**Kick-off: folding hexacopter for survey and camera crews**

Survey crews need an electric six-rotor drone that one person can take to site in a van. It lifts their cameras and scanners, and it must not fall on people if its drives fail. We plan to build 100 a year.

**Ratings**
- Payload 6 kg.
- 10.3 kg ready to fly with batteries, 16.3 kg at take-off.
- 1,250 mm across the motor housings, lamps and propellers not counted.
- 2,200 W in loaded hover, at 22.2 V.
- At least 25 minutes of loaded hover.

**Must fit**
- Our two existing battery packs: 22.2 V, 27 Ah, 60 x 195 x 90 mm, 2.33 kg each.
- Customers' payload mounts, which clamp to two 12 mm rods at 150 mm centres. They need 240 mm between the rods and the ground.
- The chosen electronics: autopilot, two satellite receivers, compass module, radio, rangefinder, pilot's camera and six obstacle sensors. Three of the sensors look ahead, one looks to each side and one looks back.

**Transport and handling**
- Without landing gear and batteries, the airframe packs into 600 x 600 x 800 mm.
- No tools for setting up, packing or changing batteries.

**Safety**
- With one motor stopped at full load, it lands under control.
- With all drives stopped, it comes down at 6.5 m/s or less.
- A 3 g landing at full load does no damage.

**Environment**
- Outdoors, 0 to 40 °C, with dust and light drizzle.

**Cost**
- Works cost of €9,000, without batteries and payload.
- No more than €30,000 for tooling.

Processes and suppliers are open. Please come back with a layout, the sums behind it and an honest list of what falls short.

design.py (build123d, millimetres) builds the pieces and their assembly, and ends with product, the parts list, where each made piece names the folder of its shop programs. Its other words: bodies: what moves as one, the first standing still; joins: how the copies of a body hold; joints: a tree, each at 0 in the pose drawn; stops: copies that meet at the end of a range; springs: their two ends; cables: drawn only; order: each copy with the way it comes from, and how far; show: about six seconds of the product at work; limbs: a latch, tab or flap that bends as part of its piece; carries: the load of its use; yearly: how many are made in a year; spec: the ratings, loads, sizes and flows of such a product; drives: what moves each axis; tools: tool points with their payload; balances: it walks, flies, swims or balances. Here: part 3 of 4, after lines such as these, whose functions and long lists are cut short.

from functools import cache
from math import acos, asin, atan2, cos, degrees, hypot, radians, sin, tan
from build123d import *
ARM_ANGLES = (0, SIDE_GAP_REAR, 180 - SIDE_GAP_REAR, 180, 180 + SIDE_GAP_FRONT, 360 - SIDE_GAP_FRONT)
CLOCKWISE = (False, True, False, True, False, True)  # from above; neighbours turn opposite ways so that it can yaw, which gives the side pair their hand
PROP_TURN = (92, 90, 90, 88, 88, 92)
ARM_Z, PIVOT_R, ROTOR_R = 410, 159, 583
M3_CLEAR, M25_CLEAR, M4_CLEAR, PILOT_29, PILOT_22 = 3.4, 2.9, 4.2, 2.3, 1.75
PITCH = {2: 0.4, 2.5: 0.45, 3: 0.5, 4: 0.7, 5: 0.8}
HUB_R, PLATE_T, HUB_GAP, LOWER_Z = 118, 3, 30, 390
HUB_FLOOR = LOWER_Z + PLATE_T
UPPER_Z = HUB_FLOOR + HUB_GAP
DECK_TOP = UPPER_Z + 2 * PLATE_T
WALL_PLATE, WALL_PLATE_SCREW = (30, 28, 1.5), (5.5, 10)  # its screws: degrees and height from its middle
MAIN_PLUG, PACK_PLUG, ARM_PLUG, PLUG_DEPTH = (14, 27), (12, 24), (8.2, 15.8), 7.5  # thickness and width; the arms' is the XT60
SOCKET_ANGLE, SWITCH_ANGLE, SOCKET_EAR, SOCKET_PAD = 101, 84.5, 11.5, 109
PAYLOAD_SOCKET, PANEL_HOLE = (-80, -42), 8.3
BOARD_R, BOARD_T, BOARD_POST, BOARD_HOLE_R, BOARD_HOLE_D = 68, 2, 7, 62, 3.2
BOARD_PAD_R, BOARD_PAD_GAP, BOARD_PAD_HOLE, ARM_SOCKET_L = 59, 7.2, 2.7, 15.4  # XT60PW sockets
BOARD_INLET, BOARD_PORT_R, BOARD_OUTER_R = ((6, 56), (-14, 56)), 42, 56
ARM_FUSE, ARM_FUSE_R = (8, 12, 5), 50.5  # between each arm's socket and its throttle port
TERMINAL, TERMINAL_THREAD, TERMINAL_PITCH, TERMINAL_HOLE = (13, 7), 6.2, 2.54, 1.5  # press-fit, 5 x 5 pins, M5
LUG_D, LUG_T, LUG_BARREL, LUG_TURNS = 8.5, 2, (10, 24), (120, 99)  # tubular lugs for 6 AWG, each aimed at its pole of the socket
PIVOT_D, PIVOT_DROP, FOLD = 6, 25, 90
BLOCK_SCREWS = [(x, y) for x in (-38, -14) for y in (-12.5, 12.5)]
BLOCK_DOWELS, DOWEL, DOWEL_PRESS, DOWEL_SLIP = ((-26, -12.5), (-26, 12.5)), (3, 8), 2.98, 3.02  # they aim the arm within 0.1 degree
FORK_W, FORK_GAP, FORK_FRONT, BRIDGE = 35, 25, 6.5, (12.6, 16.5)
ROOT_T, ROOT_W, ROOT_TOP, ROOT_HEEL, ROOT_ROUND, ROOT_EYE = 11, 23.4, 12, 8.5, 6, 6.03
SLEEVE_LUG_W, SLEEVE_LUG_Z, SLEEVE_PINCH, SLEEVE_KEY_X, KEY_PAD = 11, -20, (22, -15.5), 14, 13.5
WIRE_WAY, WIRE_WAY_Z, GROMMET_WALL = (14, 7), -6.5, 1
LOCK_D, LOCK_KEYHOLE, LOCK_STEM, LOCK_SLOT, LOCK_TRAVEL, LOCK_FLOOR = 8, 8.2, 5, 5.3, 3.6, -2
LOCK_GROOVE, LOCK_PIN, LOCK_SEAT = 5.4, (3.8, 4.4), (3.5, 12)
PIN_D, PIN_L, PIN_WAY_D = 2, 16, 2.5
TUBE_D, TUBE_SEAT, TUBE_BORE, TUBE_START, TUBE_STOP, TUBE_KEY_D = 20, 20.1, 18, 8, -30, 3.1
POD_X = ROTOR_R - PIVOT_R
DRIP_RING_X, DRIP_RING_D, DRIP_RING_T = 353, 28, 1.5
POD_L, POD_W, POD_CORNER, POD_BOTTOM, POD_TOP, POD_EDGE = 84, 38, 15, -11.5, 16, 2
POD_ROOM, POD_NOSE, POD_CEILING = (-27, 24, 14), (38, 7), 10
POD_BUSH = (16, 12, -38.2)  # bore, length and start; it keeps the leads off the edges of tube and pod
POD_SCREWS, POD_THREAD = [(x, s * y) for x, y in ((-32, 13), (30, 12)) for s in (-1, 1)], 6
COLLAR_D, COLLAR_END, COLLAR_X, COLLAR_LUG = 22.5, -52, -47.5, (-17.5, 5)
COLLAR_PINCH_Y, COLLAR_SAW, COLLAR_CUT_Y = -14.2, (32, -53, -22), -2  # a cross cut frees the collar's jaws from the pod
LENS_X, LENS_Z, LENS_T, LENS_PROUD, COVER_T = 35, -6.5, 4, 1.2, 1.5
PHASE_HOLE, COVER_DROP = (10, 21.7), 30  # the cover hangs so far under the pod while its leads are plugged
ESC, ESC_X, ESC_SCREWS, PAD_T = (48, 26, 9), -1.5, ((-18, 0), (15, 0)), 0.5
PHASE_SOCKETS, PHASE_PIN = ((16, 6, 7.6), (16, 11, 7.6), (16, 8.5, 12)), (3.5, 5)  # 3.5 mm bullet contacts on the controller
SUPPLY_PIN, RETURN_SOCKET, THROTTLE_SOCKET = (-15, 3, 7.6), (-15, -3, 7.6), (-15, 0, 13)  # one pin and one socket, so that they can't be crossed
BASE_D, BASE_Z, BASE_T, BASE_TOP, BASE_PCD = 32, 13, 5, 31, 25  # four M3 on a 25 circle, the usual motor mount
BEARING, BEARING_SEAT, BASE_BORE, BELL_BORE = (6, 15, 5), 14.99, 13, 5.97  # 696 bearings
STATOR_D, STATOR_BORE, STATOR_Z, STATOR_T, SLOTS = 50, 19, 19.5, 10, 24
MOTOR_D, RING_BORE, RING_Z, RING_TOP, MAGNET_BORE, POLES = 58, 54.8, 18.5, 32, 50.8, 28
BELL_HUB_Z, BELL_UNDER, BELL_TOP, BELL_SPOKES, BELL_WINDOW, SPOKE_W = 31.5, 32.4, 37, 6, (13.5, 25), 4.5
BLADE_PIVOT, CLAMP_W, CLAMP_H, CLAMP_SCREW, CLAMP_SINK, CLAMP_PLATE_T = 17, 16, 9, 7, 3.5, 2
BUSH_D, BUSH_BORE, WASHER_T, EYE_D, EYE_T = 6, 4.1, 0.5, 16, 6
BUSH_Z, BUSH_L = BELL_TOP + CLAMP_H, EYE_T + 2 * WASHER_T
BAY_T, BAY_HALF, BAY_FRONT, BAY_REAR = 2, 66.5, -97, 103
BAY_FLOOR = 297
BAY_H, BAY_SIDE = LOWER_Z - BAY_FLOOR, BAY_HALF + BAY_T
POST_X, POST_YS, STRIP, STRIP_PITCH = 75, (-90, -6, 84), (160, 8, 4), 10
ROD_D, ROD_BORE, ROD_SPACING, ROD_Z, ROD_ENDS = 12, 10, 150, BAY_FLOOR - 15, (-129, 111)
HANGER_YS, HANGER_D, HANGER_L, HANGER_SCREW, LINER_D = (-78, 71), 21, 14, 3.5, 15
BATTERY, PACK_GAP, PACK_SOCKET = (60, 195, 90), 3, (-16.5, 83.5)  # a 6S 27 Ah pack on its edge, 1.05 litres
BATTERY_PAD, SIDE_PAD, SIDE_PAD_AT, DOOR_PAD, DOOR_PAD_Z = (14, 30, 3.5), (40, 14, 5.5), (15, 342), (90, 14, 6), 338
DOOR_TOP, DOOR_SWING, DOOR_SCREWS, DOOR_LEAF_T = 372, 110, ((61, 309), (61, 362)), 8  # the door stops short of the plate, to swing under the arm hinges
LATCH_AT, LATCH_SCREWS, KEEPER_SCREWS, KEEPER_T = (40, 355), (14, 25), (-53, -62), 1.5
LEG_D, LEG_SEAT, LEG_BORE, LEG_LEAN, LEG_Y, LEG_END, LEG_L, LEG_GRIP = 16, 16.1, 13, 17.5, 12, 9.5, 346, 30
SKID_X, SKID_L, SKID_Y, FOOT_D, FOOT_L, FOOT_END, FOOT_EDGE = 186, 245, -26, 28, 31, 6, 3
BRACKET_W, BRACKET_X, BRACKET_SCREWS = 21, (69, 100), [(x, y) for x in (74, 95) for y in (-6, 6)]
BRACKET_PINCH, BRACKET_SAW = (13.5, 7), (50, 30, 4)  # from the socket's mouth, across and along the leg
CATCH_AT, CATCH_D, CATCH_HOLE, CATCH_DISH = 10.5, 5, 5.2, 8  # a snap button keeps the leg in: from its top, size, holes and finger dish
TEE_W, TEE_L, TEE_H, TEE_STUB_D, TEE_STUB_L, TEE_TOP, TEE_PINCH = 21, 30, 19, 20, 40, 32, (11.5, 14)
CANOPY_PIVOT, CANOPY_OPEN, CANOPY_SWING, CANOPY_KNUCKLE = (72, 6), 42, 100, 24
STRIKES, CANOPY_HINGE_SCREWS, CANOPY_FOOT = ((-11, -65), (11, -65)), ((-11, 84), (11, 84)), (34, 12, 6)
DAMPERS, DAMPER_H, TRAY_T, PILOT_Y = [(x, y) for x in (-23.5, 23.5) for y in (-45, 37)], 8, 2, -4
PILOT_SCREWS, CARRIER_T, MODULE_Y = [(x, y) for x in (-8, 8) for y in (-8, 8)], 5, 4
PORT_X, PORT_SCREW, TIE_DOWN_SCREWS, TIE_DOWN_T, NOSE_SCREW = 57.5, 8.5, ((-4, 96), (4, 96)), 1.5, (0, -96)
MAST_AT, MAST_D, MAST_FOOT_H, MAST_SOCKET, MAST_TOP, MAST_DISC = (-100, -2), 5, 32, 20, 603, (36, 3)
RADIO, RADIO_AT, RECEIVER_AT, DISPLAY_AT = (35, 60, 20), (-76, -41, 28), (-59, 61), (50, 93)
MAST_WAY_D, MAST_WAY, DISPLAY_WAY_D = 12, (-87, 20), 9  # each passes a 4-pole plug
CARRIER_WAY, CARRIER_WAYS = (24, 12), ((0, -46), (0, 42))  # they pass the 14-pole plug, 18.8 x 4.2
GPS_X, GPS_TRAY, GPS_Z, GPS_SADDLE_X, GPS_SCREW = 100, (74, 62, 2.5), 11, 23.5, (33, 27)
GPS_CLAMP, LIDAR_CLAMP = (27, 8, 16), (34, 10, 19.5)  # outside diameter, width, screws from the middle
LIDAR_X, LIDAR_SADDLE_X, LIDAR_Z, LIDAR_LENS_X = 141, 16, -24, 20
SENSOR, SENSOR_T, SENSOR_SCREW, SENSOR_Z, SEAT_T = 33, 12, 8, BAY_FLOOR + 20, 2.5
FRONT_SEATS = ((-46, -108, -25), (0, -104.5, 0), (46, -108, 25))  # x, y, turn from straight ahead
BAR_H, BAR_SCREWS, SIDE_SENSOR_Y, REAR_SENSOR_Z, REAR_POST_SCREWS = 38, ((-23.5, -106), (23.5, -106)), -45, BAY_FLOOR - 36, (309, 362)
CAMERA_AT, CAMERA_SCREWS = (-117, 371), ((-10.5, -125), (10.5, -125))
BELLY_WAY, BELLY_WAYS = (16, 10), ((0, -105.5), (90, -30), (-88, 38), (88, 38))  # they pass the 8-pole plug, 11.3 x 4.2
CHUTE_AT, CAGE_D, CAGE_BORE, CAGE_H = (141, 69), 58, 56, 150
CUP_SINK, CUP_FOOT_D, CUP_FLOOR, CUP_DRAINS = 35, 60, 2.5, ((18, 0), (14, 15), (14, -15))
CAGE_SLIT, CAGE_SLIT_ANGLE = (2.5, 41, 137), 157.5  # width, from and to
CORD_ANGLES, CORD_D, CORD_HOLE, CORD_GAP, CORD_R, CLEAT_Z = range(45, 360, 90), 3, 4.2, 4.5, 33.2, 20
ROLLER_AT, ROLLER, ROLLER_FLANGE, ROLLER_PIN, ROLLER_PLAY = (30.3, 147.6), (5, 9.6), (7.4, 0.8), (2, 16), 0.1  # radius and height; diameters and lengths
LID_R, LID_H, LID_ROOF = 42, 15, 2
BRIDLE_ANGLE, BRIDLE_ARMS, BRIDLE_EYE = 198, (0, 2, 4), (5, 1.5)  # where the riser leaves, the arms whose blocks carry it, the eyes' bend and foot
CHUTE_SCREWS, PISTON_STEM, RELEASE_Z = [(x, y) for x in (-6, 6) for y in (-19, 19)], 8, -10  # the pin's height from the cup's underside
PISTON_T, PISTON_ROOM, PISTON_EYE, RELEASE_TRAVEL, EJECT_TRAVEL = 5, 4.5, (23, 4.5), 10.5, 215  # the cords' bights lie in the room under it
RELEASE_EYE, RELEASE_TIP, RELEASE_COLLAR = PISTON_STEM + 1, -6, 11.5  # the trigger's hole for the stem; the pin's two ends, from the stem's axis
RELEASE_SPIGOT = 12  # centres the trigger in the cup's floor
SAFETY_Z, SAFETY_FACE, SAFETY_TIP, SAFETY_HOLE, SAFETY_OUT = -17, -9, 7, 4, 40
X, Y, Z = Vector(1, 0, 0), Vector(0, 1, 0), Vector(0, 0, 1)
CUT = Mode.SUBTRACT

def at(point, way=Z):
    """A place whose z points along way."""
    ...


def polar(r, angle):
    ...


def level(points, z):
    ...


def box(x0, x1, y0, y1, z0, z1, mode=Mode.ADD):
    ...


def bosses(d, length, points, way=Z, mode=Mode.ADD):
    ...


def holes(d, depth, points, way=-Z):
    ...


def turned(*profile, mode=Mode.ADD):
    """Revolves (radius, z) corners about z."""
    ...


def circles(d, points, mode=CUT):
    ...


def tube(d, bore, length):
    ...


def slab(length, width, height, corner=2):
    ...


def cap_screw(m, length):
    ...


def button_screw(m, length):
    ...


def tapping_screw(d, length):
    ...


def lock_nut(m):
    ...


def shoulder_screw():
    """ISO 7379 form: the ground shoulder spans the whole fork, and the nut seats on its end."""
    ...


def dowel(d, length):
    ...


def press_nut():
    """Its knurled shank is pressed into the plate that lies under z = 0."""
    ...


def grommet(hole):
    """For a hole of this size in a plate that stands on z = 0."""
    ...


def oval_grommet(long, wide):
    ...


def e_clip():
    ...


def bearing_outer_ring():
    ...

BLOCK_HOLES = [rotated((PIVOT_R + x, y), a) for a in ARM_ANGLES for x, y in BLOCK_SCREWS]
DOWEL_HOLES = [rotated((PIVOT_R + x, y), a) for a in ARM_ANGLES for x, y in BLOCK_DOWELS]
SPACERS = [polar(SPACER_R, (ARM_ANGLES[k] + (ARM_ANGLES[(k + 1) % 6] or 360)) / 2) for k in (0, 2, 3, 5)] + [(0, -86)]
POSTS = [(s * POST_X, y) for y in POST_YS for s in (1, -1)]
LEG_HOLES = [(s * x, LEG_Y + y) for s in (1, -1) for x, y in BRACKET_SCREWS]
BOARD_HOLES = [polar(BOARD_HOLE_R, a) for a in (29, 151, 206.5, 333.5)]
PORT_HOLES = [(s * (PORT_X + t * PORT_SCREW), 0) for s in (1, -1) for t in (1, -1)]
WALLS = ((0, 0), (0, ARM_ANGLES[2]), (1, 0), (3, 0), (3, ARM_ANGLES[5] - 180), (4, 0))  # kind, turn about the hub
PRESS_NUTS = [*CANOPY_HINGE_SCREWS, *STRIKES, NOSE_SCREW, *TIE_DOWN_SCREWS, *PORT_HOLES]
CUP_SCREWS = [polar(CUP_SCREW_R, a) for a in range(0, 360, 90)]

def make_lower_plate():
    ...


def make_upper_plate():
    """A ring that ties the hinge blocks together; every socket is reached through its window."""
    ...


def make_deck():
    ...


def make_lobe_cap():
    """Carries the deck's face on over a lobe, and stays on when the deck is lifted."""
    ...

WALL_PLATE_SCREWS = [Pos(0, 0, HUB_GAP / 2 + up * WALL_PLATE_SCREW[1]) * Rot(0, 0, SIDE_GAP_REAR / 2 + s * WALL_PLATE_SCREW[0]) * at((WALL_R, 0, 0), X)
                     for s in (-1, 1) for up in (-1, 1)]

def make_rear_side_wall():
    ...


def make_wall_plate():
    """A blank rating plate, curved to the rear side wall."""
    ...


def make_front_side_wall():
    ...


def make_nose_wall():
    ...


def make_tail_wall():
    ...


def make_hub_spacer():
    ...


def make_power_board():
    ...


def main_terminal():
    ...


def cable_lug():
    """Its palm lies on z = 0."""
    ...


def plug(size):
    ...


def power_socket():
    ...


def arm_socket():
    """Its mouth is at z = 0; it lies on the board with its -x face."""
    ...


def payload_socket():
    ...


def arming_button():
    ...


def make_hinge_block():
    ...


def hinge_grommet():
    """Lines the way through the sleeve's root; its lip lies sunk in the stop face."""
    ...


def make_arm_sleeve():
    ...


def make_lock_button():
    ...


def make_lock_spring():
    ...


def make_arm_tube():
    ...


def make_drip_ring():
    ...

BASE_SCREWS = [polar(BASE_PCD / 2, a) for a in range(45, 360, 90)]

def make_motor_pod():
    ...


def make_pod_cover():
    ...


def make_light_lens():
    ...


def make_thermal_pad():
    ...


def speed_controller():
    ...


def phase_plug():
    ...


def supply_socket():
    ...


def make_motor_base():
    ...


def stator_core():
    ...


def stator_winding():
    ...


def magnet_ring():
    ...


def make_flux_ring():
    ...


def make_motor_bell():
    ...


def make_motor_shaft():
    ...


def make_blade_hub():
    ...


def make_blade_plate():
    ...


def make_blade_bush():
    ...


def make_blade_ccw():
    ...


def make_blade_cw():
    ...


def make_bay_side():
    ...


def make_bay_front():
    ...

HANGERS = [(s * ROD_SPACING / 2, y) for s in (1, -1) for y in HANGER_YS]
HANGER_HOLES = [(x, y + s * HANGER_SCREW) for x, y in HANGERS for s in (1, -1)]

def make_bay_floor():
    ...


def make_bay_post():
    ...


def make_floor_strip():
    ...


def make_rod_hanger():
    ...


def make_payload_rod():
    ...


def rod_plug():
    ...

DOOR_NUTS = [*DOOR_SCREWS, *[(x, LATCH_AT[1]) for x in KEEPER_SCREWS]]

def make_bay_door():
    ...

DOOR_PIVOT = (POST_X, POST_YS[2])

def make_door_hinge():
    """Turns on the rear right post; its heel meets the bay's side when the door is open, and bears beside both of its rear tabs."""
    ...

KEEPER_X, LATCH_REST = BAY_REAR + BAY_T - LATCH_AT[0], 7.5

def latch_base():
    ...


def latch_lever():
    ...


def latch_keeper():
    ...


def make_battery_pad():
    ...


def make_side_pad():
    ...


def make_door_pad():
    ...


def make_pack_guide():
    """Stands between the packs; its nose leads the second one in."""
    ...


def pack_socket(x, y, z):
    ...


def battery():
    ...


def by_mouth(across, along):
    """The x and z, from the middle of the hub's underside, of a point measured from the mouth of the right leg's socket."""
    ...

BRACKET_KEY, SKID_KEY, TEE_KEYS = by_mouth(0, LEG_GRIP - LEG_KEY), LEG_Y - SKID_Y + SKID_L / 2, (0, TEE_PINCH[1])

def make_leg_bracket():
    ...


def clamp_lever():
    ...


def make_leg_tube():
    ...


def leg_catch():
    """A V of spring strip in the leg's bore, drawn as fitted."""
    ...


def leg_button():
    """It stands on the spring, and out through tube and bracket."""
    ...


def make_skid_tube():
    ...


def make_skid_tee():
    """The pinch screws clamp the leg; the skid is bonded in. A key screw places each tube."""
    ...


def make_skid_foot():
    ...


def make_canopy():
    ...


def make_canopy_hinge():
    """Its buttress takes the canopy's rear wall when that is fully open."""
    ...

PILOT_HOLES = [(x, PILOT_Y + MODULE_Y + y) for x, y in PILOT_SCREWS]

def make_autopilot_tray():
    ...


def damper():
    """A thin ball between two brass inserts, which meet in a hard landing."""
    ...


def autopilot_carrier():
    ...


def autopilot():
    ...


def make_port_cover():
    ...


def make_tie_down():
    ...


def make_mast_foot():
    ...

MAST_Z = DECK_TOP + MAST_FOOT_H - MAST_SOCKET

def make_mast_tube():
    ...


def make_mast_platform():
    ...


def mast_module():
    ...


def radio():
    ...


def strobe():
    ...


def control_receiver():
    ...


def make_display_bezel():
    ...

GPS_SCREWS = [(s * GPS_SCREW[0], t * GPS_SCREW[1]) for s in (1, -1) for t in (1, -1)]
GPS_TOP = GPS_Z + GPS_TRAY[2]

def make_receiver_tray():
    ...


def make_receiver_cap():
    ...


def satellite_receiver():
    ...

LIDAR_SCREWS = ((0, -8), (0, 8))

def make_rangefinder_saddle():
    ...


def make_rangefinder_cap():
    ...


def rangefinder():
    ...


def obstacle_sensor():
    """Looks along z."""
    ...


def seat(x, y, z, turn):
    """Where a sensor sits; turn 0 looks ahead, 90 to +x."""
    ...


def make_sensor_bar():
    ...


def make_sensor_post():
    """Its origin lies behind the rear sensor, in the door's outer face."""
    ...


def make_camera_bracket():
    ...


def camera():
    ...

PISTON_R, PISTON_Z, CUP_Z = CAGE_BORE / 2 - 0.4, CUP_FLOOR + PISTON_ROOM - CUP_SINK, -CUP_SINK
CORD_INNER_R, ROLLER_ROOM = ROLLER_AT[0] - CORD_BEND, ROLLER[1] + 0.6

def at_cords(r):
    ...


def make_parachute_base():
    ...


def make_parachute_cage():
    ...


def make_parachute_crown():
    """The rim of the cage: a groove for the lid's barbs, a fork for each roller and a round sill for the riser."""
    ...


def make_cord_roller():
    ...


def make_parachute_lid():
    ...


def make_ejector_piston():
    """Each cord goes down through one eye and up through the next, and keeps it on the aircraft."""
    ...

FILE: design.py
@cache
def packed_parachute():
    """Pressed into a deployment bag, which keeps its shape and keeps the cloth out of the cage's holes."""
    foot, r, neck, roof = PISTON_Z + PISTON_T, CAGE_BORE / 2 - 0.2, CAGE_BORE / 2 - 3.4, CAGE_H + LID_H - LID_ROOF
    with BuildPart() as p:
        turned((0, foot), (r, foot), (r, CAGE_H - 6), (neck, CAGE_H - 6), (neck, roof), (0, roof))
        for inside, wide, high in ((CORD_INNER_R, ROLLER_ROOM, roof - foot), (PISTON_EYE[0], 2 * PISTON_EYE[1] + CORD_HOLE, 14)):  # the cords lie in it
            with BuildSketch(Plane.XY.offset(foot)):
                with at_cords(inside - CORD_D / 2 - 0.1):
                    RectangleRounded(10, wide, 1, align=(Align.MIN, Align.CENTER))
            extrude(amount=high, mode=CUT)
    return p.part


@cache
def parachute_trigger():
    """Its servo draws the pin out of the piston's stem. The pin bears on both sides of the stem, and runs in a long guide."""
    with BuildPart() as p:
        with BuildSketch():
            with Locations((8, 0)):
                RectangleRounded(34, 30, 3)
        extrude(amount=-24)
        with BuildSketch():
            RectangleRounded(19, 45, 3)
            circles(M3_CLEAR, CHUTE_SCREWS)
        extrude(amount=-3)
        bosses(RELEASE_SPIGOT, CUP_FLOOR, [(0, 0, 0)])
        chamfer(p.edges().group_by(Axis.Z)[-1], 0.5)
        Hole(RELEASE_EYE / 2)
        holes(3.05, RELEASE_COLLAR - RELEASE_TIP + 1, [(RELEASE_COLLAR, 0, RELEASE_Z)], -X)
        holes(5.05, RELEASE_TRAVEL + 2, [(RELEASE_COLLAR, 0, RELEASE_Z)], X)
        holes(3.05, SAFETY_TIP - SAFETY_FACE + 1, [(SAFETY_FACE, 0, SAFETY_Z)], X)
    return p.part


@cache
def trigger_pin():
    with BuildPart() as p:
        bosses(3, RELEASE_COLLAR - RELEASE_TIP, [(RELEASE_TIP, 0, RELEASE_Z)], X)
        bosses(5, 2, [(RELEASE_COLLAR, 0, RELEASE_Z)], X)
    return p.part


@cache
def safety_pin():
    """Its ring is small enough to pass the shelf with the canister."""
    ring = [(SAFETY_FACE - 10.5, 0)]
    with BuildPart() as p:
        bosses(3, SAFETY_TIP - SAFETY_FACE, [(SAFETY_FACE, 0, SAFETY_Z)], X)
        bosses(6, 3, [(SAFETY_FACE, 0, SAFETY_Z)], -X)
        with BuildSketch(Plane.XY.offset(SAFETY_Z - 1)):
            circles(17, ring, Mode.ADD)
            circles(12, ring)
        extrude(amount=2)
    return p.part


@cache
def bridle_eye():
    bend, foot = BRIDLE_EYE
    with BuildPart() as p:
        with Locations(at((0, 0, foot + 1), X)):
            Torus(bend, 1.5)
        box(-2, 2, -8, 8, -8, 0.5, CUT)
        with BuildSketch():
            SlotCenterToCenter(2 * BLOCK_SCREWS[1][1] + 2, 5.4, rotation=90)
            circles(3.2, [(0, y) for _, y in BLOCK_SCREWS[:2]])
        extrude(amount=foot)
    return p.part


# ---------------------------------------------------------------- where every copy stands
SIX = range(6)
ARMS = [Rot(0, 0, a) * Pos(PIVOT_R, 0, ARM_Z) for a in ARM_ANGLES]
PODS = [arm * Pos(POD_X, 0, 0) for arm in ARMS]
ROTORS = [pod * Rot(0, 0, turn) for pod, turn in zip(PODS, PROP_TURN)]
EYES = [rotor * Rot(0, 0, turn) * Pos(BLADE_PIVOT, 0, BUSH_Z) for rotor in ROTORS for turn in (0, 180)]
BOLT_SIDES = (1, 1, -1, 1, 1, 1)  # both rear pivots have their heads inboard, out of the packs' way
CONTROLLERS = [pod * Pos(0, 0, POD_BOTTOM + PAD_T) for pod in PODS]
BRACKETS = [Pos(0, LEG_Y, LOWER_Z) * Rot(0, 0, turn) for turn in (0, 180)]
LEGS = [Pos(s * SKID_X, LEG_Y, FOOT_D / 2) * Rot(0, -s * LEG_LEAN, 0) for s in (1, -1)]
GPS = [Pos(s * (PIVOT_R + GPS_X), 0, ARM_Z) for s in (1, -1)]
LIDAR = ARMS[5] * Pos(LIDAR_X, 0, 0)
DECK = Pos(0, 0, DECK_TOP)
CANOPY = DECK * Pos(0, *CANOPY_PIVOT) * Rot(-CANOPY_OPEN, 0, 0) * Pos(0, -CANOPY_PIVOT[0], -CANOPY_PIVOT[1])
CHUTE = Pos(*CHUTE_AT, HUB_FLOOR)
CUP_UNDERSIDE = CHUTE * Pos(0, 0, CUP_Z) * Rot(0, 0, 180)
ROLLERS = [CHUTE * Rot(0, 0, angle) * at((ROLLER_AT[0], 0, ROLLER_AT[1]), Y) for angle in CORD_ANGLES]
REAR_WALLS = [Pos(0, 0, HUB_FLOOR) * Rot(0, 0, turn) for arm, turn in WALLS if arm == 0]
RADIO_PLACE = DECK * Pos(*RADIO_AT[:2]) * Rot(0, 0, RADIO_AT[2])
SOCKET = seat(*polar(SOCKET_PAD, SOCKET_ANGLE), HUB_FLOOR + HUB_GAP / 2, SOCKET_ANGLE + 90).location
DOOR_FACE, FLOOR_Z, BOARD_Z, TRAY_Z = BAY_REAR + BAY_T, BAY_FLOOR - BAY_T, HUB_FLOOR + BOARD_POST, DECK_TOP + DAMPER_H
SEATS = [*[seat(x, y, SENSOR_Z, turn).location for x, y, turn in FRONT_SEATS],
         *[seat(s * BAY_SIDE, SIDE_SENSOR_Y, SENSOR_Z, s * 90).location for s in (1, -1)],
         seat(0, DOOR_FACE + SEAT_T, REAR_SENSOR_Z, 180).location]
BOARD_TOP, DECK_Z = BOARD_Z + BOARD_T, UPPER_Z + PLATE_T
LUG_Z = BOARD_TOP + TERMINAL[1]
# The return's lug lies on its back, so that each barrel points at its own pole of the upright socket
LUGS = [Pos(*point, LUG_Z + LUG_T * over) * Rot(0, 0, turn) * Rot(180 * over, 0, 0) for over, (point, turn) in enumerate(zip(BOARD_INLET, LUG_TURNS))]
ARM_SOCKETS = [Rot(0, 0, a) * Plane(origin=(BOARD_PAD_R + ARM_SOCKET_L, 0, BOARD_TOP + ARM_PLUG[0] / 2), x_dir=Z, z_dir=X).location for a in ARM_ANGLES]
PACKS = [(s * (PACK_GAP + BATTERY[0]) / 2, BAY_FRONT, BAY_FLOOR) for s in (1, -1)]
LATCH = Plane(origin=(-BAY_SIDE, *LATCH_AT), x_dir=Y, z_dir=-X).location
BRIDLE_EYES = [ARMS[k] * Pos(BLOCK_SCREWS[0][0], 0, DECK_TOP - ARM_Z) for k in BRIDLE_ARMS]
CANOPY_AXIS = Vector(0, CANOPY_PIVOT[0], DECK_TOP + CANOPY_PIVOT[1])
CANOPY_LUG = CANOPY_KNUCKLE / 2 + WASHER_T + 5


def on(frames, points, way=Z):
    """A copy at each point of each frame."""
    return [frame * at(point, way) for frame in frames for point in points]


def upright(points, z, way=Z):
    return [at(point, way) for point in level(points, z)]


def raised(frames, z):
    return [frame * Pos(0, 0, z) for frame in frames]


PLACES = {
    # hub
    "Lower plate": [Pos(0, 0, LOWER_Z)],
    "Upper plate": [Pos(0, 0, UPPER_Z)],
    "Deck": [Pos(0, 0, DECK_Z)],
    "Lobe cap": [Rot(0, 0, a) * Pos(0, 0, DECK_Z) for a in ARM_ANGLES],
    **{name: [Pos(0, 0, HUB_FLOOR) * Rot(0, 0, turn) for arm, turn in WALLS if arm == kind]
       for kind, name in ((0, "Rear side wall"), (1, "Tail wall"), (3, "Front side wall"), (4, "Nose wall"))},
    "Wall plate": REAR_WALLS,
    "Wall plate screw": [wall * screw * Pos(0, 0, WALL_PLATE[2]) for wall in REAR_WALLS for screw in WALL_PLATE_SCREWS],
    "Hub spacer": upright(SPACERS, HUB_FLOOR),
    "Deck screw": [ARMS[k] * Pos(x, y, DECK_TOP - ARM_Z + BRIDLE_EYE[1] * (k in BRIDLE_ARMS and x == BLOCK_SCREWS[0][0])) for k in SIX for x, y in BLOCK_SCREWS],
    "Lid screw": upright(SPACERS, DECK_TOP),
    "Belly screw": upright(BLOCK_HOLES + SPACERS, LOWER_Z, -Z),
    "Power board": [Pos(0, 0, BOARD_Z)],
    "Board post": upright(BOARD_HOLES, HUB_FLOOR),
    "Board screw": upright(BOARD_HOLES, LOWER_Z, -Z),
    "Board nut": upright(BOARD_HOLES, BOARD_TOP),
    "Arm socket": ARM_SOCKETS,
    "Arm fuse": [Rot(0, 0, a) * Pos(ARM_FUSE_R, 0, BOARD_TOP) for a in ARM_ANGLES],
    "Main terminal": upright(BOARD_INLET, BOARD_TOP),
    "Cable lug": LUGS,
    "Lug washer": upright(BOARD_INLET, LUG_Z + LUG_T),
    "Lug screw": upright(BOARD_INLET, LUG_Z + LUG_T + WASHER_T),
    "Arm plug": ARM_SOCKETS,
    "Payload socket": upright([PAYLOAD_SOCKET], LOWER_Z, -Z),
    "Belly grommet": [Pos(*way, LOWER_Z) for way in BELLY_WAYS],
    "Deck grommet": upright([MAST_WAY], DECK_Z),
    "Carrier grommet": [Pos(*way, DECK_Z) for way in CARRIER_WAYS],
    "Power socket": [SOCKET],
    "Socket screw": on([SOCKET], [(-SOCKET_EAR, 0, -2), (SOCKET_EAR, 0, -2)], -Z),
    "Power plug": raised([SOCKET], 10),
    "Arming button": [at((*polar(HUB_R - 1.5, SWITCH_ANGLE), HUB_FLOOR + HUB_GAP / 2), Vector(*polar(1, SWITCH_ANGLE)))],
    # arm hinges
    "Hinge block": ARMS,
    "Block dowel": upright(DOWEL_HOLES, LOWER_Z),
    "Hinge grommet": [arm * Pos(GROMMET_WALL - ROOT_T / 2, 0, WIRE_WAY_Z) for arm in ARMS],
    "Arm sleeve": ARMS,
    "Pivot bolt": [arm * at((0, s * FORK_W / 2, -PIVOT_DROP), Y * s) for arm, s in zip(ARMS, BOLT_SIDES)],
    "Pivot nut": [arm * at((0, -s * FORK_W / 2, -PIVOT_DROP), Y * -s) for arm, s in zip(ARMS, BOLT_SIDES)],
    "Pivot washer": on(ARMS, [(0, ROOT_W / 2, -PIVOT_DROP), (0, -FORK_GAP / 2, -PIVOT_DROP)], Y),
    "Lock button": ARMS,
    "Lock spring": raised(ARMS, LOCK_FLOOR),

    "Lock pin": on(ARMS, [(LOCK_PIN[0], -PIN_L / 2, LOCK_PIN[1])], Y),
    "Sleeve pinch screw": on(ARMS, [(SLEEVE_PINCH[0], SLEEVE_LUG_W / 2, SLEEVE_PINCH[1])], Y),
    "Sleeve key screw": [arm * at((SLEEVE_KEY_X, s * KEY_PAD, 0), Y * s) for arm in ARMS for s in (1, -1)],
    # arms and pods
    "Arm tube": [arm * Pos(TUBE_START, 0, 0) for arm in ARMS],
    "Drip ring": on(ARMS[::3], [(DRIP_RING_X, 0, 0)], X),
    "Motor pod": PODS,
    "Pod pinch screw": on(PODS, [(COLLAR_X, COLLAR_PINCH_Y, COLLAR_LUG[1])]),
    "Pod key screw": on(PODS, [(COLLAR_X, KEY_PAD, 0)], Y),
    "Pod grommet": on(PODS, [(PHASE_HOLE[1], 0, POD_CEILING)]),
    "Pod bush": on(PODS, [(POD_BUSH[2], 0, 0)], X),
    "Light lens": raised(PODS, LENS_Z),
    "Pod cover": raised(PODS, POD_BOTTOM - COVER_T),
    "Cover screw": on(PODS, level(POD_SCREWS, POD_BOTTOM - COVER_T), -Z),
    "Thermal pad": raised(PODS, POD_BOTTOM),
    "Speed controller": CONTROLLERS,
    "Phase plug": on(CONTROLLERS, PHASE_SOCKETS, -X),
    "Supply socket": on(CONTROLLERS, [SUPPLY_PIN], -X),
    "Return plug": on(CONTROLLERS, [RETURN_SOCKET], -X),
    "Controller screw": on(PODS, level(ESC_SCREWS, POD_BOTTOM - COVER_T), -Z),
    # motors and propellers
    "Motor base": PODS,
    "Motor screw": on(PODS, level(BASE_SCREWS, POD_CEILING), -Z),
    "Stator": raised(PODS, STATOR_Z),
    "Stator winding": raised(PODS, STATOR_Z),
    **dict.fromkeys(("Bearing outer ring", "Bearing inner ring"), on(PODS, [(0, 0, BASE_Z), (0, 0, BASE_TOP - BEARING[2])])),
    "Preload washer": raised(ROTORS, BASE_TOP),
    "Motor bell": ROTORS,
    "Motor shaft": ROTORS,
    "Shaft clip": raised(ROTORS, BASE_Z - 0.7),
    "Flux ring": raised(ROTORS, RING_Z),
    "Magnet ring": raised(ROTORS, STATOR_Z),
    "Blade hub": raised(ROTORS, BELL_TOP),
    "Hub screw": on(ROTORS, [(s * CLAMP_SCREW, 0, BUSH_Z - CLAMP_SINK) for s in (1, -1)]),
    "Blade bush": EYES,
    "Blade washer": EYES,
    "Blade CCW": raised([eye for n, eye in enumerate(EYES) if not CLOCKWISE[n // 2]], WASHER_T),
    "Blade CW": raised([eye for n, eye in enumerate(EYES) if CLOCKWISE[n // 2]], WASHER_T),
    "Blade wave washer": raised(EYES, WASHER_T + EYE_T),
    "Blade plate": raised(ROTORS, BUSH_Z + BUSH_L),
    "Blade screw": raised(EYES, BUSH_L + CLAMP_PLATE_T),
    # battery bay
    "Bay side": [Plane.YZ.offset(x).location * Pos(0, BAY_FLOOR) for x in (BAY_HALF, -BAY_SIDE)],
    "Bay front": [Plane.XZ.offset(-BAY_FRONT).location * Pos(0, BAY_FLOOR)],
    "Bay floor": [Pos(0, 0, FLOOR_Z)],
    "Bay post": upright(POSTS, BAY_FLOOR),
    "Post screw": upright(POSTS, HUB_FLOOR),
    "Floor strip": [Pos(0, y, FLOOR_Z - STRIP[2]) for y in POST_YS],
    "Strip screw": upright(POSTS, FLOOR_Z - STRIP[2], -Z),
    "Rod hanger": [Pos(x, y, ROD_Z) for x, y in HANGERS],
    "Hanger screw": upright(HANGER_HOLES, BAY_FLOOR),
    "Rod liner": [at((x, y - HANGER_L / 2, ROD_Z), Y) for x, y in HANGERS],
    "Payload rod": [at((s * ROD_SPACING / 2, ROD_ENDS[0], ROD_Z), Y) for s in (1, -1)],
    "Rod plug": [at((s * ROD_SPACING / 2, y, ROD_Z), way) for s in (1, -1) for y, way in zip(ROD_ENDS, (-Y, Y))],
    "Bay door": [Plane.XZ.offset(-DOOR_FACE).location * Pos(0, BAY_FLOOR)],
    "Door hinge": [Pos(*DOOR_PIVOT, BAY_FLOOR)],
    "Door screw": [at((x, DOOR_FACE + DOOR_LEAF_T, z), Y) for x, z in DOOR_SCREWS],
    "Door nut": [at((x, BAY_REAR, z), -Y) for x, z in DOOR_NUTS],
    "Door pad": [Plane.XZ.offset(-BAY_REAR).location * Pos(0, DOOR_PAD_Z)],
    "Latch base": [LATCH],
    "Latch lever": [LATCH],
    "Latch screw": on([LATCH], [(x, 0, -BAY_T) for x in LATCH_SCREWS], -Z),
    "Latch keeper": [LATCH * Pos(KEEPER_X, 0, 0)],
    "Keeper screw": [at((x, DOOR_FACE + KEEPER_T, LATCH_AT[1]), Y) for x in KEEPER_SCREWS],
    "Battery": [Pos(*pack) for pack in PACKS],
    "Pack plug": [pack_socket(*pack).location for pack in PACKS],
    "Pack guide": [Pos(0, 0, BAY_FLOOR)],
    "Battery pad": [Pos(x, y, LOWER_Z - BATTERY_PAD[2]) for x, _, _ in PACKS for y in (-55, 55)],
    "Side pad": [Plane.YZ.offset(x).location * Pos(*SIDE_PAD_AT) for x in (BAY_HALF - SIDE_PAD[2], -BAY_HALF)],
    # landing gear
    "Leg bracket": BRACKETS,
    "Bracket screw": upright(LEG_HOLES, HUB_FLOOR),
    "Leg pinch screw": on(BRACKETS, [(by_mouth(*BRACKET_PINCH)[0], -BRACKET_W / 2, by_mouth(*BRACKET_PINCH)[1])], -Y),
    "Leg key screw": [at((s * BRACKET_KEY[0], LEG_Y - BRACKET_W / 2, LOWER_Z + BRACKET_KEY[1]), -Y) for s in (1, -1)],
    "Leg tube": raised(LEGS, LEG_END),
    **dict.fromkeys(("Leg catch", "Leg button"), raised(LEGS, LEG_END + LEG_L - CATCH_AT)),
    "Skid tee": LEGS,
    "Tee screw": on(LEGS, [(TEE_W / 2, s * TEE_PINCH[0], TEE_PINCH[1]) for s in (1, -1)], X),
    "Tee key screw": on(LEGS, [(TEE_W / 2, 0, z) for z in TEE_KEYS], X),
    "Skid tube": [leg * Plane(origin=(0, -SKID_KEY, 0), x_dir=X, z_dir=Y).location for leg in LEGS],
    "Skid foot": [at((s * SKID_X, SKID_Y - t * (SKID_L / 2 + FOOT_END), FOOT_D / 2), Y * t) for s in (1, -1) for t in (1, -1)],
    # deck equipment
    "Canopy": [CANOPY],
    "Canopy magnet": on([CANOPY], level(STRIKES, 1.8)),
    "Canopy hinge": [DECK],
    "Canopy bolt": [at(CANOPY_AXIS + X * CANOPY_LUG, X)],
    "Canopy nut": [at(CANOPY_AXIS - X * CANOPY_LUG, -X)],
    "Canopy wave washer": [at(CANOPY_AXIS + X * s * CANOPY_KNUCKLE / 2, X * s) for s in (1, -1)],
    "Canopy hinge screw": upright(CANOPY_HINGE_SCREWS, DECK_TOP + CANOPY_FOOT[2]),
    "Strike screw": upright(STRIKES, DECK_TOP),
    "Fitting screw": upright([NOSE_SCREW], DECK_TOP) + upright(TIE_DOWN_SCREWS, DECK_TOP + TIE_DOWN_T),
    "Port screw": upright(PORT_HOLES, DECK_TOP + 2),
    "Deck nut": upright(PRESS_NUTS, DECK_Z, -Z),
    "Port cover": [DECK * Pos(s * PORT_X, 0) for s in (1, -1)],
    "Tie-down": [DECK],
    "Damper": upright(DAMPERS, DECK_TOP),
    "Damper screw": upright(DAMPERS, DECK_Z, -Z),
    "Autopilot tray": [Pos(0, 0, TRAY_Z)],
    "Tray screw": upright(DAMPERS, TRAY_Z + TRAY_T),
    "Autopilot carrier": [Pos(0, PILOT_Y, TRAY_Z + TRAY_T)],
    "Autopilot": [Pos(0, PILOT_Y + MODULE_Y, TRAY_Z + TRAY_T + CARRIER_T)],
    "Autopilot screw": upright(PILOT_HOLES, TRAY_Z, -Z),
    "Mast foot": [DECK * Pos(*MAST_AT)],
    "Mast screw": upright([MAST_AT], DECK_Z, -Z),
    "Mast tube": [Pos(*MAST_AT, MAST_Z)],
    "Mast platform": [Pos(*MAST_AT, MAST_TOP)],
    "Mast module": [Pos(*MAST_AT, MAST_TOP + MAST_DISC[1])],
    "Radio": [RADIO_PLACE],
    "Strobe": [RADIO_PLACE * Pos(-3, -3, RADIO[2])],
    "Strobe lens": [RADIO_PLACE * Pos(-3, -3, RADIO[2] + 5)],
    "Control receiver": [DECK * Pos(*RECEIVER_AT)],
    "Display bezel": [DECK * Pos(*DISPLAY_AT)],
    "Display": [DECK * Pos(*DISPLAY_AT) * Rot(0, 0, -25)],
    # sensors
    "Receiver tray": GPS,
    "Receiver cap": [place * Pos(s * GPS_SADDLE_X, 0, 0) for place in GPS for s in (1, -1)],
    "Receiver cap screw": on(GPS, [(s * GPS_SADDLE_X, t * GPS_CLAMP[2], -3.5) for s in (1, -1) for t in (1, -1)], -Z),
    "Satellite receiver": raised(GPS, GPS_TOP),
    "Satellite antenna": raised(GPS, GPS_TOP + 1.5),
    "Receiver screw": on(GPS, level(GPS_SCREWS, GPS_TOP + 1.5)),
    "Rangefinder saddle": [LIDAR],
    "Rangefinder cap": [LIDAR * Pos(s * LIDAR_SADDLE_X, 0, 0) for s in (1, -1)],
    "Rangefinder cap screw": on([LIDAR], [(s * LIDAR_SADDLE_X, t * LIDAR_CLAMP[2], 3.5) for s in (1, -1) for t in (1, -1)]),
    "Rangefinder": raised([LIDAR], LIDAR_Z),
    "Rangefinder barrel": on([LIDAR], [(s * LIDAR_LENS_X, 0, LIDAR_Z - 32) for s in (1, -1)]),
    "Rangefinder screw": on([LIDAR], level(LIDAR_SCREWS, LIDAR_Z + 4)),
    "Sensor bar": [Pos(0, 0, BAY_FLOOR)],
    "Bar screw": upright(BAR_SCREWS, FLOOR_Z, -Z),
    "Sensor post": [Pos(0, DOOR_FACE, REAR_SENSOR_Z)],
    "Sensor post screw": [at((0, BAY_REAR, z), -Y) for z in REAR_POST_SCREWS],
    "Obstacle sensor": SEATS,
    "Sensor screw": [place * at((s * SENSOR_SCREW, 0, -BAY_T if n in (3, 4) else -SEAT_T), -Z) for n, place in enumerate(SEATS) for s in (1, -1)],
    "Camera bracket": [Pos(0, *CAMERA_AT)],
    "Camera bracket screw": upright(CAMERA_SCREWS, HUB_FLOOR),
    "Camera": [Pos(0, *CAMERA_AT)],
    "Camera screw": [at((s * 12.5, *CAMERA_AT), X * s) for s in (1, -1)],
    # parachute
    **dict.fromkeys(("Parachute base", "Parachute crown", "Ejector piston", "Parachute"), [CHUTE]),
    **dict.fromkeys(("Parachute trigger", "Trigger pin", "Safety pin"), [CUP_UNDERSIDE]),
    "Parachute cage": [CHUTE * Rot(0, 0, CAGE_SLIT_ANGLE)],
    "Cord roller": raised(ROLLERS, -ROLLER[1] / 2),
    "Roller pin": raised(ROLLERS, -ROLLER_PIN[1] / 2),
    "Canister screw": on([CHUTE], level(CUP_SCREWS, -PLATE_T), -Z),
    "Parachute lid": raised([CHUTE], CAGE_H),
    "Bridle eye": BRIDLE_EYES,
    "Trigger screw": on([CUP_UNDERSIDE], level(CHUTE_SCREWS, -3), -Z),
}


def placed(name, piece):
    return [place * piece for place in PLACES[name]]


if __name__ == "__main__":
    assembly = Compound(children=[
        *placed("Lower plate", make_lower_plate()),  # Lower plate
        *placed("Upper plate", make_upper_plate()),  # Upper plate
        *placed("Deck", make_deck()),  # Deck
        *placed("Lobe cap", make_lobe_cap()),  # Lobe cap
        *placed("Rear side wall", make_rear_side_wall()),  # Rear side wall
        *placed("Wall plate", make_wall_plate()),  # Wall plate
        *placed("Wall plate screw", tapping_screw(2.2, 6.5)),  # Wall plate screw
        *placed("Tail wall", make_tail_wall()),  # Tail wall
        *placed("Front side wall", make_front_side_wall()),  # Front side wall
        *placed("Nose wall", make_nose_wall()),  # Nose wall
        *placed("Hub spacer", make_hub_spacer()),  # Hub spacer
        *placed("Deck screw", cap_screw(3, 12)),  # Deck screw
        *placed("Lid screw", cap_screw(3, 12)),  # Lid screw
        *placed("Belly screw", button_screw(3, 10)),  # Belly screw
        *placed("Power board", make_power_board()),  # Power board
        *placed("Board post", tube(6, 3.2, BOARD_POST)),  # Board post
        *placed("Board screw", button_screw(3, 16)),  # Board screw
        *placed("Board nut", lock_nut(3)),  # Board nut
        *placed("Arm socket", arm_socket()),  # Arm socket
        *placed("Arm fuse", slab(*ARM_FUSE, 1)),  # Arm fuse
        *placed("Main terminal", main_terminal()),  # Main terminal
        *placed("Cable lug", cable_lug()),  # Cable lug
        *placed("Lug washer", tube(10, 5.3, WASHER_T)),  # Lug washer
        *placed("Lug screw", button_screw(5, 8)),  # Lug screw
        *placed("Arm plug", plug(ARM_PLUG)),  # Arm plug
        *placed("Payload socket", payload_socket()),  # Payload socket
        *placed("Belly grommet", oval_grommet(*BELLY_WAY)),  # Belly grommet
        *placed("Deck grommet", grommet(MAST_WAY_D)),  # Deck grommet
        *placed("Carrier grommet", oval_grommet(*CARRIER_WAY)),  # Carrier grommet
        *placed("Power socket", power_socket()),  # Power socket
        *placed("Socket screw", tapping_screw(2.2, 6.5)),  # Socket screw
        *placed("Power plug", plug(MAIN_PLUG)),  # Power plug
        *placed("Arming button", arming_button()),  # Arming button
        *placed("Hinge block", make_hinge_block()),  # Hinge block
        *placed("Block dowel", dowel(*DOWEL)),  # Block dowel
        *placed("Hinge grommet", hinge_grommet()),  # Hinge grommet
        *placed("Arm sleeve", make_arm_sleeve()),  # Arm sleeve
        *placed("Pivot bolt", shoulder_screw()),  # Pivot bolt
        *placed("Pivot nut", lock_nut(5)),  # Pivot nut
        *placed("Pivot washer", tube(11, PIVOT_D + 0.2, (FORK_GAP - ROOT_W) / 2)),  # Pivot washer
        *placed("Lock button", make_lock_button()),  # Lock button
        *placed("Lock spring", make_lock_spring()),  # Lock spring
        *placed("Lock pin", tube(PIN_D + 0.04, 1.2, PIN_L)),  # Lock pin
        *placed("Sleeve pinch screw", cap_screw(3, 10)),  # Sleeve pinch screw
        *placed("Sleeve key screw", button_screw(3, 5)),  # Sleeve key screw
        *placed("Arm tube", make_arm_tube()),  # Arm tube
        *placed("Drip ring", make_drip_ring()),  # Drip ring
        *placed("Motor pod", make_motor_pod()),  # Motor pod
        *placed("Pod pinch screw", cap_screw(3, 10)),  # Pod pinch screw
        *placed("Pod key screw", button_screw(3, 5)),  # Pod key screw
        *placed("Pod grommet", tube(PHASE_HOLE[0] + 0.2, PHASE_HOLE[0] - 2 * GROMMET_WALL, POD_TOP - POD_CEILING)),  # Pod grommet
        *placed("Pod bush", tube(TUBE_BORE + 0.08, POD_BUSH[0], POD_BUSH[1])),  # Pod bush
        *placed("Light lens", make_light_lens()),  # Light lens
        *placed("Pod cover", make_pod_cover()),  # Pod cover
        *placed("Cover screw", button_screw(2.5, 6)),  # Cover screw
        *placed("Thermal pad", make_thermal_pad()),  # Thermal pad
        *placed("Speed controller", speed_controller()),  # Speed controller
        *placed("Phase plug", phase_plug()),  # Phase plug
        *placed("Supply socket", supply_socket()),  # Supply socket
        *placed("Return plug", phase_plug()),  # Return plug
        *placed("Controller screw", button_screw(2.5, 6)),  # Controller screw
        *placed("Motor base", make_motor_base()),  # Motor base
        *placed("Motor screw", cap_screw(3, 8)),  # Motor screw
        *placed("Stator", stator_core()),  # Stator
        *placed("Stator winding", stator_winding()),  # Stator winding
        *placed("Bearing outer ring", bearing_outer_ring()),  # Bearing outer ring
        *placed("Bearing inner ring", tube(8.9, BEARING[0], BEARING[2])),  # Bearing inner ring
        *placed("Preload washer", tube(9, 6.2, WASHER_T)),  # Preload washer
        *placed("Motor bell", make_motor_bell()),  # Motor bell
        *placed("Motor shaft", make_motor_shaft()),  # Motor shaft
        *placed("Shaft clip", e_clip()),  # Shaft clip
        *placed("Flux ring", make_flux_ring()),  # Flux ring
        *placed("Magnet ring", magnet_ring()),  # Magnet ring
        *placed("Blade hub", make_blade_hub()),  # Blade hub
        *placed("Hub screw", cap_screw(3, 10)),  # Hub screw
        *placed("Blade bush", make_blade_bush()),  # Blade bush
        *placed("Blade washer", tube(12, 6.2, WASHER_T)),  # Blade washer
        *placed("Blade CCW", make_blade_ccw()),  # Blade CCW
        *placed("Blade CW", make_blade_cw()),  # Blade CW
        *placed("Blade wave washer", tube(12, 6.4, WASHER_T)),  # Blade wave washer
        *placed("Blade plate", make_blade_plate()),  # Blade plate
        *placed("Blade screw", cap_screw(4, 16)),  # Blade screw
        *placed("Bay side", make_bay_side()),  # Bay side
        *placed("Bay front", make_bay_front()),  # Bay front
        *placed("Bay floor", make_bay_floor()),  # Bay floor
        *placed("Bay post", make_bay_post()),  # Bay post
        *placed("Post screw", cap_screw(3, 10)),  # Post screw
        *placed("Floor strip", make_floor_strip()),  # Floor strip
        *placed("Strip screw", button_screw(3, 12)),  # Strip screw
        *placed("Rod hanger", make_rod_hanger()),  # Rod hanger
        *placed("Hanger screw", cap_screw(3, 6)),  # Hanger screw
        *placed("Rod liner", tube(LINER_D + 0.2, ROD_D - 0.4, HANGER_L)),  # Rod liner
        *placed("Payload rod", make_payload_rod()),  # Payload rod
        *placed("Rod plug", rod_plug()),  # Rod plug
        *placed("Bay door", make_bay_door()),  # Bay door
        *placed("Door hinge", make_door_hinge()),  # Door hinge
        *placed("Door screw", button_screw(3, 12)),  # Door screw
        *placed("Door nut", press_nut()),  # Door nut
        *placed("Door pad", make_door_pad()),  # Door pad
        *placed("Latch base", latch_base()),  # Latch base
        *placed("Latch lever", latch_lever()),  # Latch lever
        *placed("Latch screw", button_screw(3, 8)),  # Latch screw
        *placed("Latch keeper", latch_keeper()),  # Latch keeper
        *placed("Keeper screw", button_screw(3, 6)),  # Keeper screw
        *placed("Battery", battery()),  # Battery
        *placed("Pack plug", plug(PACK_PLUG)),  # Pack plug
        *placed("Pack guide", make_pack_guide()),  # Pack guide
        *placed("Battery pad", make_battery_pad()),  # Battery pad
        *placed("Side pad", make_side_pad()),  # Side pad
        *placed("Leg bracket", make_leg_bracket()),  # Leg bracket
        *placed("Bracket screw", cap_screw(3, 10)),  # Bracket screw
        *placed("Leg pinch screw", clamp_lever()),  # Leg pinch screw
        *placed("Leg key screw", button_screw(3, 5)),  # Leg key screw

        *placed("Leg tube", make_leg_tube()),  # Leg tube
        *placed("Leg catch", leg_catch()),  # Leg catch
        *placed("Leg button", leg_button()),  # Leg button
        *placed("Skid tee", make_skid_tee()),  # Skid tee
        *placed("Tee screw", button_screw(3, 20)),  # Tee screw
        *placed("Tee key screw", button_screw(3, 5)),  # Tee key screw
        *placed("Skid tube", make_skid_tube()),  # Skid tube
        *placed("Skid foot", make_skid_foot()),  # Skid foot
        *placed("Canopy", make_canopy()),  # Canopy
        *placed("Canopy magnet", tube(6, 0, 3)),  # Canopy magnet
        *placed("Canopy hinge", make_canopy_hinge()),  # Canopy hinge
        *placed("Canopy bolt", cap_screw(3, 40)),  # Canopy bolt
        *placed("Canopy nut", lock_nut(3)),  # Canopy nut
        *placed("Canopy wave washer", tube(7, 3.2, WASHER_T)),  # Canopy wave washer
        *placed("Canopy hinge screw", button_screw(3, 12)),  # Canopy hinge screw
        *placed("Strike screw", button_screw(3, 6)),  # Strike screw
        *placed("Fitting screw", button_screw(3, 8)),  # Fitting screw
        *placed("Port screw", cap_screw(3, 8)),  # Port screw
        *placed("Deck nut", press_nut()),  # Deck nut
        *placed("Port cover", make_port_cover()),  # Port cover
        *placed("Tie-down", make_tie_down()),  # Tie-down
        *placed("Damper", damper()),  # Damper
        *placed("Damper screw", button_screw(3, 6)),  # Damper screw
        *placed("Autopilot tray", make_autopilot_tray()),  # Autopilot tray
        *placed("Tray screw", cap_screw(3, 5)),  # Tray screw
        *placed("Autopilot carrier", autopilot_carrier()),  # Autopilot carrier
        *placed("Autopilot", autopilot()),  # Autopilot
        *placed("Autopilot screw", button_screw(2.5, 12)),  # Autopilot screw
        *placed("Mast foot", make_mast_foot()),  # Mast foot
        *placed("Mast screw", button_screw(3, 8)),  # Mast screw
        *placed("Mast tube", make_mast_tube()),  # Mast tube
        *placed("Mast platform", make_mast_platform()),  # Mast platform
        *placed("Mast module", mast_module()),  # Mast module
        *placed("Radio", radio()),  # Radio
        *placed("Strobe", strobe()),  # Strobe
        *placed("Strobe lens", tube(9, 0, 2.5)),  # Strobe lens
        *placed("Control receiver", control_receiver()),  # Control receiver
        *placed("Display bezel", make_display_bezel()),  # Display bezel
        *placed("Display", slab(17, 10, 2.5, 3)),  # Display
        *placed("Receiver tray", make_receiver_tray()),  # Receiver tray
        *placed("Receiver cap", make_receiver_cap()),  # Receiver cap
        *placed("Receiver cap screw", tapping_screw(2.9, 13)),  # Receiver cap screw
        *placed("Satellite receiver", satellite_receiver()),  # Satellite receiver
        *placed("Satellite antenna", slab(58, 47, 6, 1.5)),  # Satellite antenna
        *placed("Receiver screw", tapping_screw(2.2, 6.5)),  # Receiver screw
        *placed("Rangefinder saddle", make_rangefinder_saddle()),  # Rangefinder saddle
        *placed("Rangefinder cap", make_rangefinder_cap()),  # Rangefinder cap
        *placed("Rangefinder cap screw", tapping_screw(2.9, 13)),  # Rangefinder cap screw
        *placed("Rangefinder", rangefinder()),  # Rangefinder
        *placed("Rangefinder barrel", tube(19.5, 17, 18)),  # Rangefinder barrel
        *placed("Rangefinder screw", button_screw(3, 8)),  # Rangefinder screw
        *placed("Sensor bar", make_sensor_bar()),  # Sensor bar
        *placed("Bar screw", tapping_screw(2.9, 9.5)),  # Bar screw
        *placed("Sensor post", make_sensor_post()),  # Sensor post
        *placed("Sensor post screw", tapping_screw(2.9, 9.5)),  # Sensor post screw
        *placed("Obstacle sensor", obstacle_sensor()),  # Obstacle sensor
        *placed("Sensor screw", button_screw(2.5, 6)),  # Sensor screw
        *placed("Camera bracket", make_camera_bracket()),  # Camera bracket
        *placed("Camera bracket screw", tapping_screw(2.9, 9.5)),  # Camera bracket screw
        *placed("Camera", camera()),  # Camera
        *placed("Camera screw", cap_screw(2, 6)),  # Camera screw
        *placed("Parachute base", make_parachute_base()),  # Parachute base
        *placed("Parachute cage", make_parachute_cage()),  # Parachute cage
        *placed("Parachute crown", make_parachute_crown()),  # Parachute crown
        *placed("Cord roller", make_cord_roller()),  # Cord roller
        *placed("Roller pin", dowel(*ROLLER_PIN)),  # Roller pin
        *placed("Canister screw", tapping_screw(2.9, 9.5)),  # Canister screw
        *placed("Ejector piston", make_ejector_piston()),  # Ejector piston
        *placed("Parachute", packed_parachute()),  # Parachute
        *placed("Parachute lid", make_parachute_lid()),  # Parachute lid
        *placed("Parachute trigger", parachute_trigger()),  # Parachute trigger
        *placed("Trigger pin", trigger_pin()),  # Trigger pin
        *placed("Safety pin", safety_pin()),  # Safety pin
        *placed("Trigger screw", tapping_screw(2.9, 9.5)),  # Trigger screw
        *placed("Bridle eye", bridle_eye()),  # Bridle eye
    ])


# ---------------------------------------------------------------- pieces
FRAME = "aluminium 7075-T6"  # hub plates, arms, legs and skids
CARBON = "phenolic laminate"
ALU, ANODISED, WEAVE, BLACK = "aluminium 6061-T6", "#141416 anodised aluminium", "#1e1e20 plastic", "#161618 plastic"
RUBBER, YELLOW, BLADE = "black rubber", "#e8b820 plastic", "#48484a plastic"
STATOR = "wound brushless motor stator 50 x 10, 24 slots, 300 rpm/V, 22.2 V 800 W, 1,100 W peak"
GNSS, DRAW_LATCH = "dual-band satellite receiver 5 V", "stainless over-centre draw latch with safety catch, 500 N"
TRIGGER = "parachute trigger 5 V with 240 N release actuator, two break contacts for the throttles, safety pin switch and back-up cell"
STROBE, RANGEFINDER = "anti-collision strobe 5 V 1 W", "laser rangefinder 40 m, 5 V"
SNAP_BUTTON = "stainless snap button 5 mm for a 13 mm bore, spring clip, 3 N as fitted"


def made(folder, material, finish):
    return {"folder": folder, "material": material, "finish": finish}


def fastener(size):
    """Every such screw that ends in tapped metal is set with medium threadlocker"""
    return {"bought": size, "finish": "#d8dadc stainless steel"}


def unit(name, finish, grams, threads=(), male=False, **more):
    """A bought unit; each thread is (size, mouth, the way in with its length)."""
    listed = [{"male": male, "d": m, "pitch": PITCH[m], "from": Vector(mouth), "to": Vector(mouth) + way} for m, mouth, way in threads]
    return {"bought": name, "finish": finish, "grams": grams, **({"threads": listed} if listed else {}), **more}


PRESS_NUT = unit("broaching press-in nut M3 for laminate", "stainless steel", 0.3, [(3, (0, 0, -1.5), Z * 3)])
PIECES = {
    "Lower plate": made("lower_plate", FRAME, ANODISED),
    "Upper plate": made("upper_plate", FRAME, ANODISED),
    "Deck": made("deck", CARBON, WEAVE),
    "Lobe cap": made("lobe_cap", CARBON, WEAVE),
    "Rear side wall": made("rear_side_wall", "PA12", BLACK),
    "Wall plate": made("wall_plate", "PA12", BLACK),
    "Wall plate screw": fastener("TAPPING 2.2x6.5"),
    "Tail wall": made("tail_wall", "PA12", BLACK),
    "Front side wall": made("front_side_wall", "PA12", BLACK),
    "Nose wall": made("nose_wall", "PA12", BLACK),
    "Hub spacer": made("hub_spacer", ALU, ANODISED),
    "Deck screw": fastener("ISO4762 M3x12"),
    "Lid screw": fastener("ISO4762 M3x12"),
    "Belly screw": fastener("ISO7380 M3x10"),
    "Power board": made("power_board", "FR4", "green plastic"),
    "Board post": unit("plain nylon spacer 3.2 x 6 x 7", "white plastic", 0.2),
    "Board screw": fastener("ISO7380 M3x16"),
    "Board nut": fastener("ISO10511 M3"),
    "Arm socket": unit("XT60PW board socket, 2 poles, 30 A, 60 A peak", YELLOW, 4),
    "Arm fuse": unit("surface-mount fuse 50 A, 32 V, breaks 2 kA, blows within 5 s at 100 A", "white plastic", 1.5),
    "Main terminal": unit("press-fit board terminal M5, 25 pins, 1 pole, 300 A", "tin", 9, [(5, (0, 0, TERMINAL[1]), Z * -TERMINAL_THREAD)]),
    "Cable lug": unit("tubular crimp lug 16 mm2, M5, sleeved", "tin", 6),
    "Lug washer": {"bought": "DIN137 M5"},
    "Lug screw": fastener("ISO7380 M5x8"),
    "Arm plug": unit("XT60 plug, 2 poles, 30 A, 60 A peak", YELLOW, 4),
    "Payload socket": unit("sealed panel socket 8 mm, 6 poles, 12 V 1.5 A", "chrome", 5),
    "Belly grommet": unit("oval rubber grommet for a 16 x 10 slot in 3 mm plate", RUBBER, 0.5, material="rubber"),
    "Deck grommet": unit("rubber grommet for a 12 mm hole in 3 mm plate", RUBBER, 0.4, material="rubber"),
    "Carrier grommet": unit("oval rubber grommet for a 24 x 12 slot in 3 mm plate", RUBBER, 0.7, material="rubber"),
    "Power socket": unit("anti-spark battery socket, two 8 mm contacts, 150 A, 300 A peak", YELLOW, 20),
    "Socket screw": fastener("TAPPING 2.2x6.5"),
    "Power plug": unit("anti-spark battery plug, two 8 mm contacts, 150 A, 300 A peak", YELLOW, 18),
    "Arming button": unit("sealed latching push button 8 mm, two break contacts, 5 V 50 mA", "chrome", 3),
    "Hinge block": made("hinge_block", "aluminium 7075-T6", ANODISED),
    "Block dowel": {"bought": "ISO2338 3x8"},
    "Hinge grommet": unit("lipped oval rubber sleeve 14 x 7 x 10", RUBBER, 0.5, material="rubber"),
    "Arm sleeve": made("arm_sleeve", "aluminium 7075-T6", ANODISED),
    "Pivot bolt": unit("shoulder screw ISO 7379, 6 x 35, M5, class 12.9, zinc flake", "zinc flake steel", 11.5, [(5, (0, 0, -FORK_W), Z * -9.5)], male=True),
    "Pivot nut": fastener("ISO7040 M5"),
    "Pivot washer": unit("nylon shim washer 6.2 x 11 x 0.8", "white plastic", 0.1),
    "Lock button": made("lock_button", "stainless steel 303", "stainless steel"),
    "Lock spring": made("lock_spring", "stainless steel 304", "stainless steel"),
    "Lock pin": unit("slotted spring pin ISO 8752, 2 x 16", "stainless steel", 0.3),  # drawn as fitted and without its slot
    "Sleeve pinch screw": fastener("ISO4762 M3x10"),
    "Sleeve key screw": fastener("ISO7380 M3x5"),
    "Arm tube": made("arm_tube", FRAME, ANODISED),
    "Drip ring": made("drip_ring", "rubber EPDM", RUBBER),
    "Motor pod": made("motor_pod", ALU, ANODISED),
    "Pod pinch screw": fastener("ISO4762 M3x10"),
    "Pod key screw": fastener("ISO7380 M3x5"),
    "Pod grommet": unit("rubber grommet 8 x 10", RUBBER, 0.2, material="rubber"),
    "Pod bush": unit("plain nylon bush 16 x 18 x 12", BLACK, 0.7),
    "Light lens": made("light_lens", "acrylic", "white plastic"),
    "Pod cover": made("pod_cover", "aluminium 5052-H32", ANODISED),
    "Cover screw": fastener("ISO7380 M2.5x6"),
    "Thermal pad": made("thermal_pad", "silicone", "grey plastic"),
    "Speed controller": unit("brushless speed controller 22.2 V 60 A with navigation lamp", "#1f4d2e plastic", 34, [(2.5, (x, y, 0), Z * 5) for x, y in ESC_SCREWS]),
    "Phase plug": unit("insulated bullet plug 3.5 mm, 1 pole, 60 A", "gold", 0.7),
    "Supply socket": unit("insulated bullet socket 3.5 mm, 1 pole, 60 A", "gold", 0.7),
    "Return plug": unit("insulated bullet plug 3.5 mm, 1 pole, 60 A", "gold", 0.7),
    "Controller screw": fastener("ISO7380 M2.5x6"),
    "Motor base": made("motor_base", ALU, ANODISED),
    "Motor screw": fastener("ISO4762 M3x8"),
    "Stator": unit(STATOR, "steel", 83),
    "Stator winding": unit(STATOR, "copper", 52),
    "Bearing outer ring": {"bought": "BEARING 696"},
    "Bearing inner ring": {"bought": "BEARING 696"},
    "Preload washer": unit("wave spring washer 6.2 x 9, 20 N at 0.5", "stainless steel", 0.1),
    "Motor bell": made("motor_bell", "aluminium 7075-T6", ANODISED),
    "Motor shaft": made("motor_shaft", "stainless steel 420", "stainless steel"),
    "Shaft clip": {"bought": "DIN6799 5"},
    "Flux ring": made("flux_ring", "mild steel S235", "#141416 paint"),
    "Magnet ring": unit("motor rotor magnet ring, 28 poles, NdFeB N45SH", "nickel", 23),
    "Blade hub": made("blade_hub", "aluminium 7075-T6", ANODISED),
    "Hub screw": fastener("ISO4762 M3x10"),
    "Blade bush": made("blade_bush", "stainless steel 303", "stainless steel"),
    "Blade washer": unit("PTFE washer 6.2 x 12 x 0.5", "white plastic", 0.1),
    "Blade CCW": made("blade_ccw", "PA6-GF30", BLADE),
    "Blade CW": made("blade_cw", "PA6-GF30", BLADE),
    "Blade wave washer": unit("wave spring washer 6.4 x 12, 40 N at 0.5", "stainless steel", 0.2),
    "Blade plate": made("blade_plate", "aluminium 7075-T6", ANODISED),
    "Blade screw": fastener("ISO4762 M4x16"),
    "Bay side": made("bay_side", CARBON, WEAVE),
    "Bay front": made("bay_front", CARBON, WEAVE),
    "Bay floor": made("bay_floor", CARBON, WEAVE),
    "Bay post": made("bay_post", ALU, ANODISED),
    "Post screw": fastener("ISO4762 M3x10"),
    "Floor strip": made("floor_strip", ALU, ANODISED),
    "Strip screw": fastener("ISO7380 M3x12"),
    "Rod hanger": made("rod_hanger", ALU, ANODISED),
    "Hanger screw": fastener("ISO4762 M3x6"),
    "Rod liner": unit("rubber bush 12 x 15 x 14", RUBBER, 1.2, material="rubber"),
    "Payload rod": made("payload_rod", ALU, ANODISED),
    "Rod plug": unit("domed ribbed end plug for 12 x 10 tube", BLACK, 0.6),
    "Bay door": made("bay_door", CARBON, WEAVE),
    "Door hinge": made("door_hinge", "PA12", BLACK),
    "Door screw": fastener("ISO7380 M3x12"),
    "Door nut": PRESS_NUT,
    "Door pad": made("door_pad", "foam", RUBBER),
    "Latch base": unit(DRAW_LATCH, "stainless steel", 8, [(3, (x, 0, 0), Z * LATCH_REST) for x in LATCH_SCREWS]),
    "Latch lever": unit(DRAW_LATCH, "stainless steel", 12),
    "Latch screw": fastener("ISO7380 M3x8"),
    "Latch keeper": unit("stainless keeper for a draw latch", "stainless steel", 4),
    "Keeper screw": fastener("ISO7380 M3x6"),
    "Battery": unit("lithium-ion battery 6S 22.2 V 27 Ah with protection, fuse, thermistor and pull strap", BLACK, 2333),
    "Pack plug": unit("battery plug, two 6 mm contacts, 75 A, 150 A peak", YELLOW, 12),
    "Pack guide": made("pack_guide", "PA12", BLACK),
    "Battery pad": made("battery_pad", "foam", RUBBER),
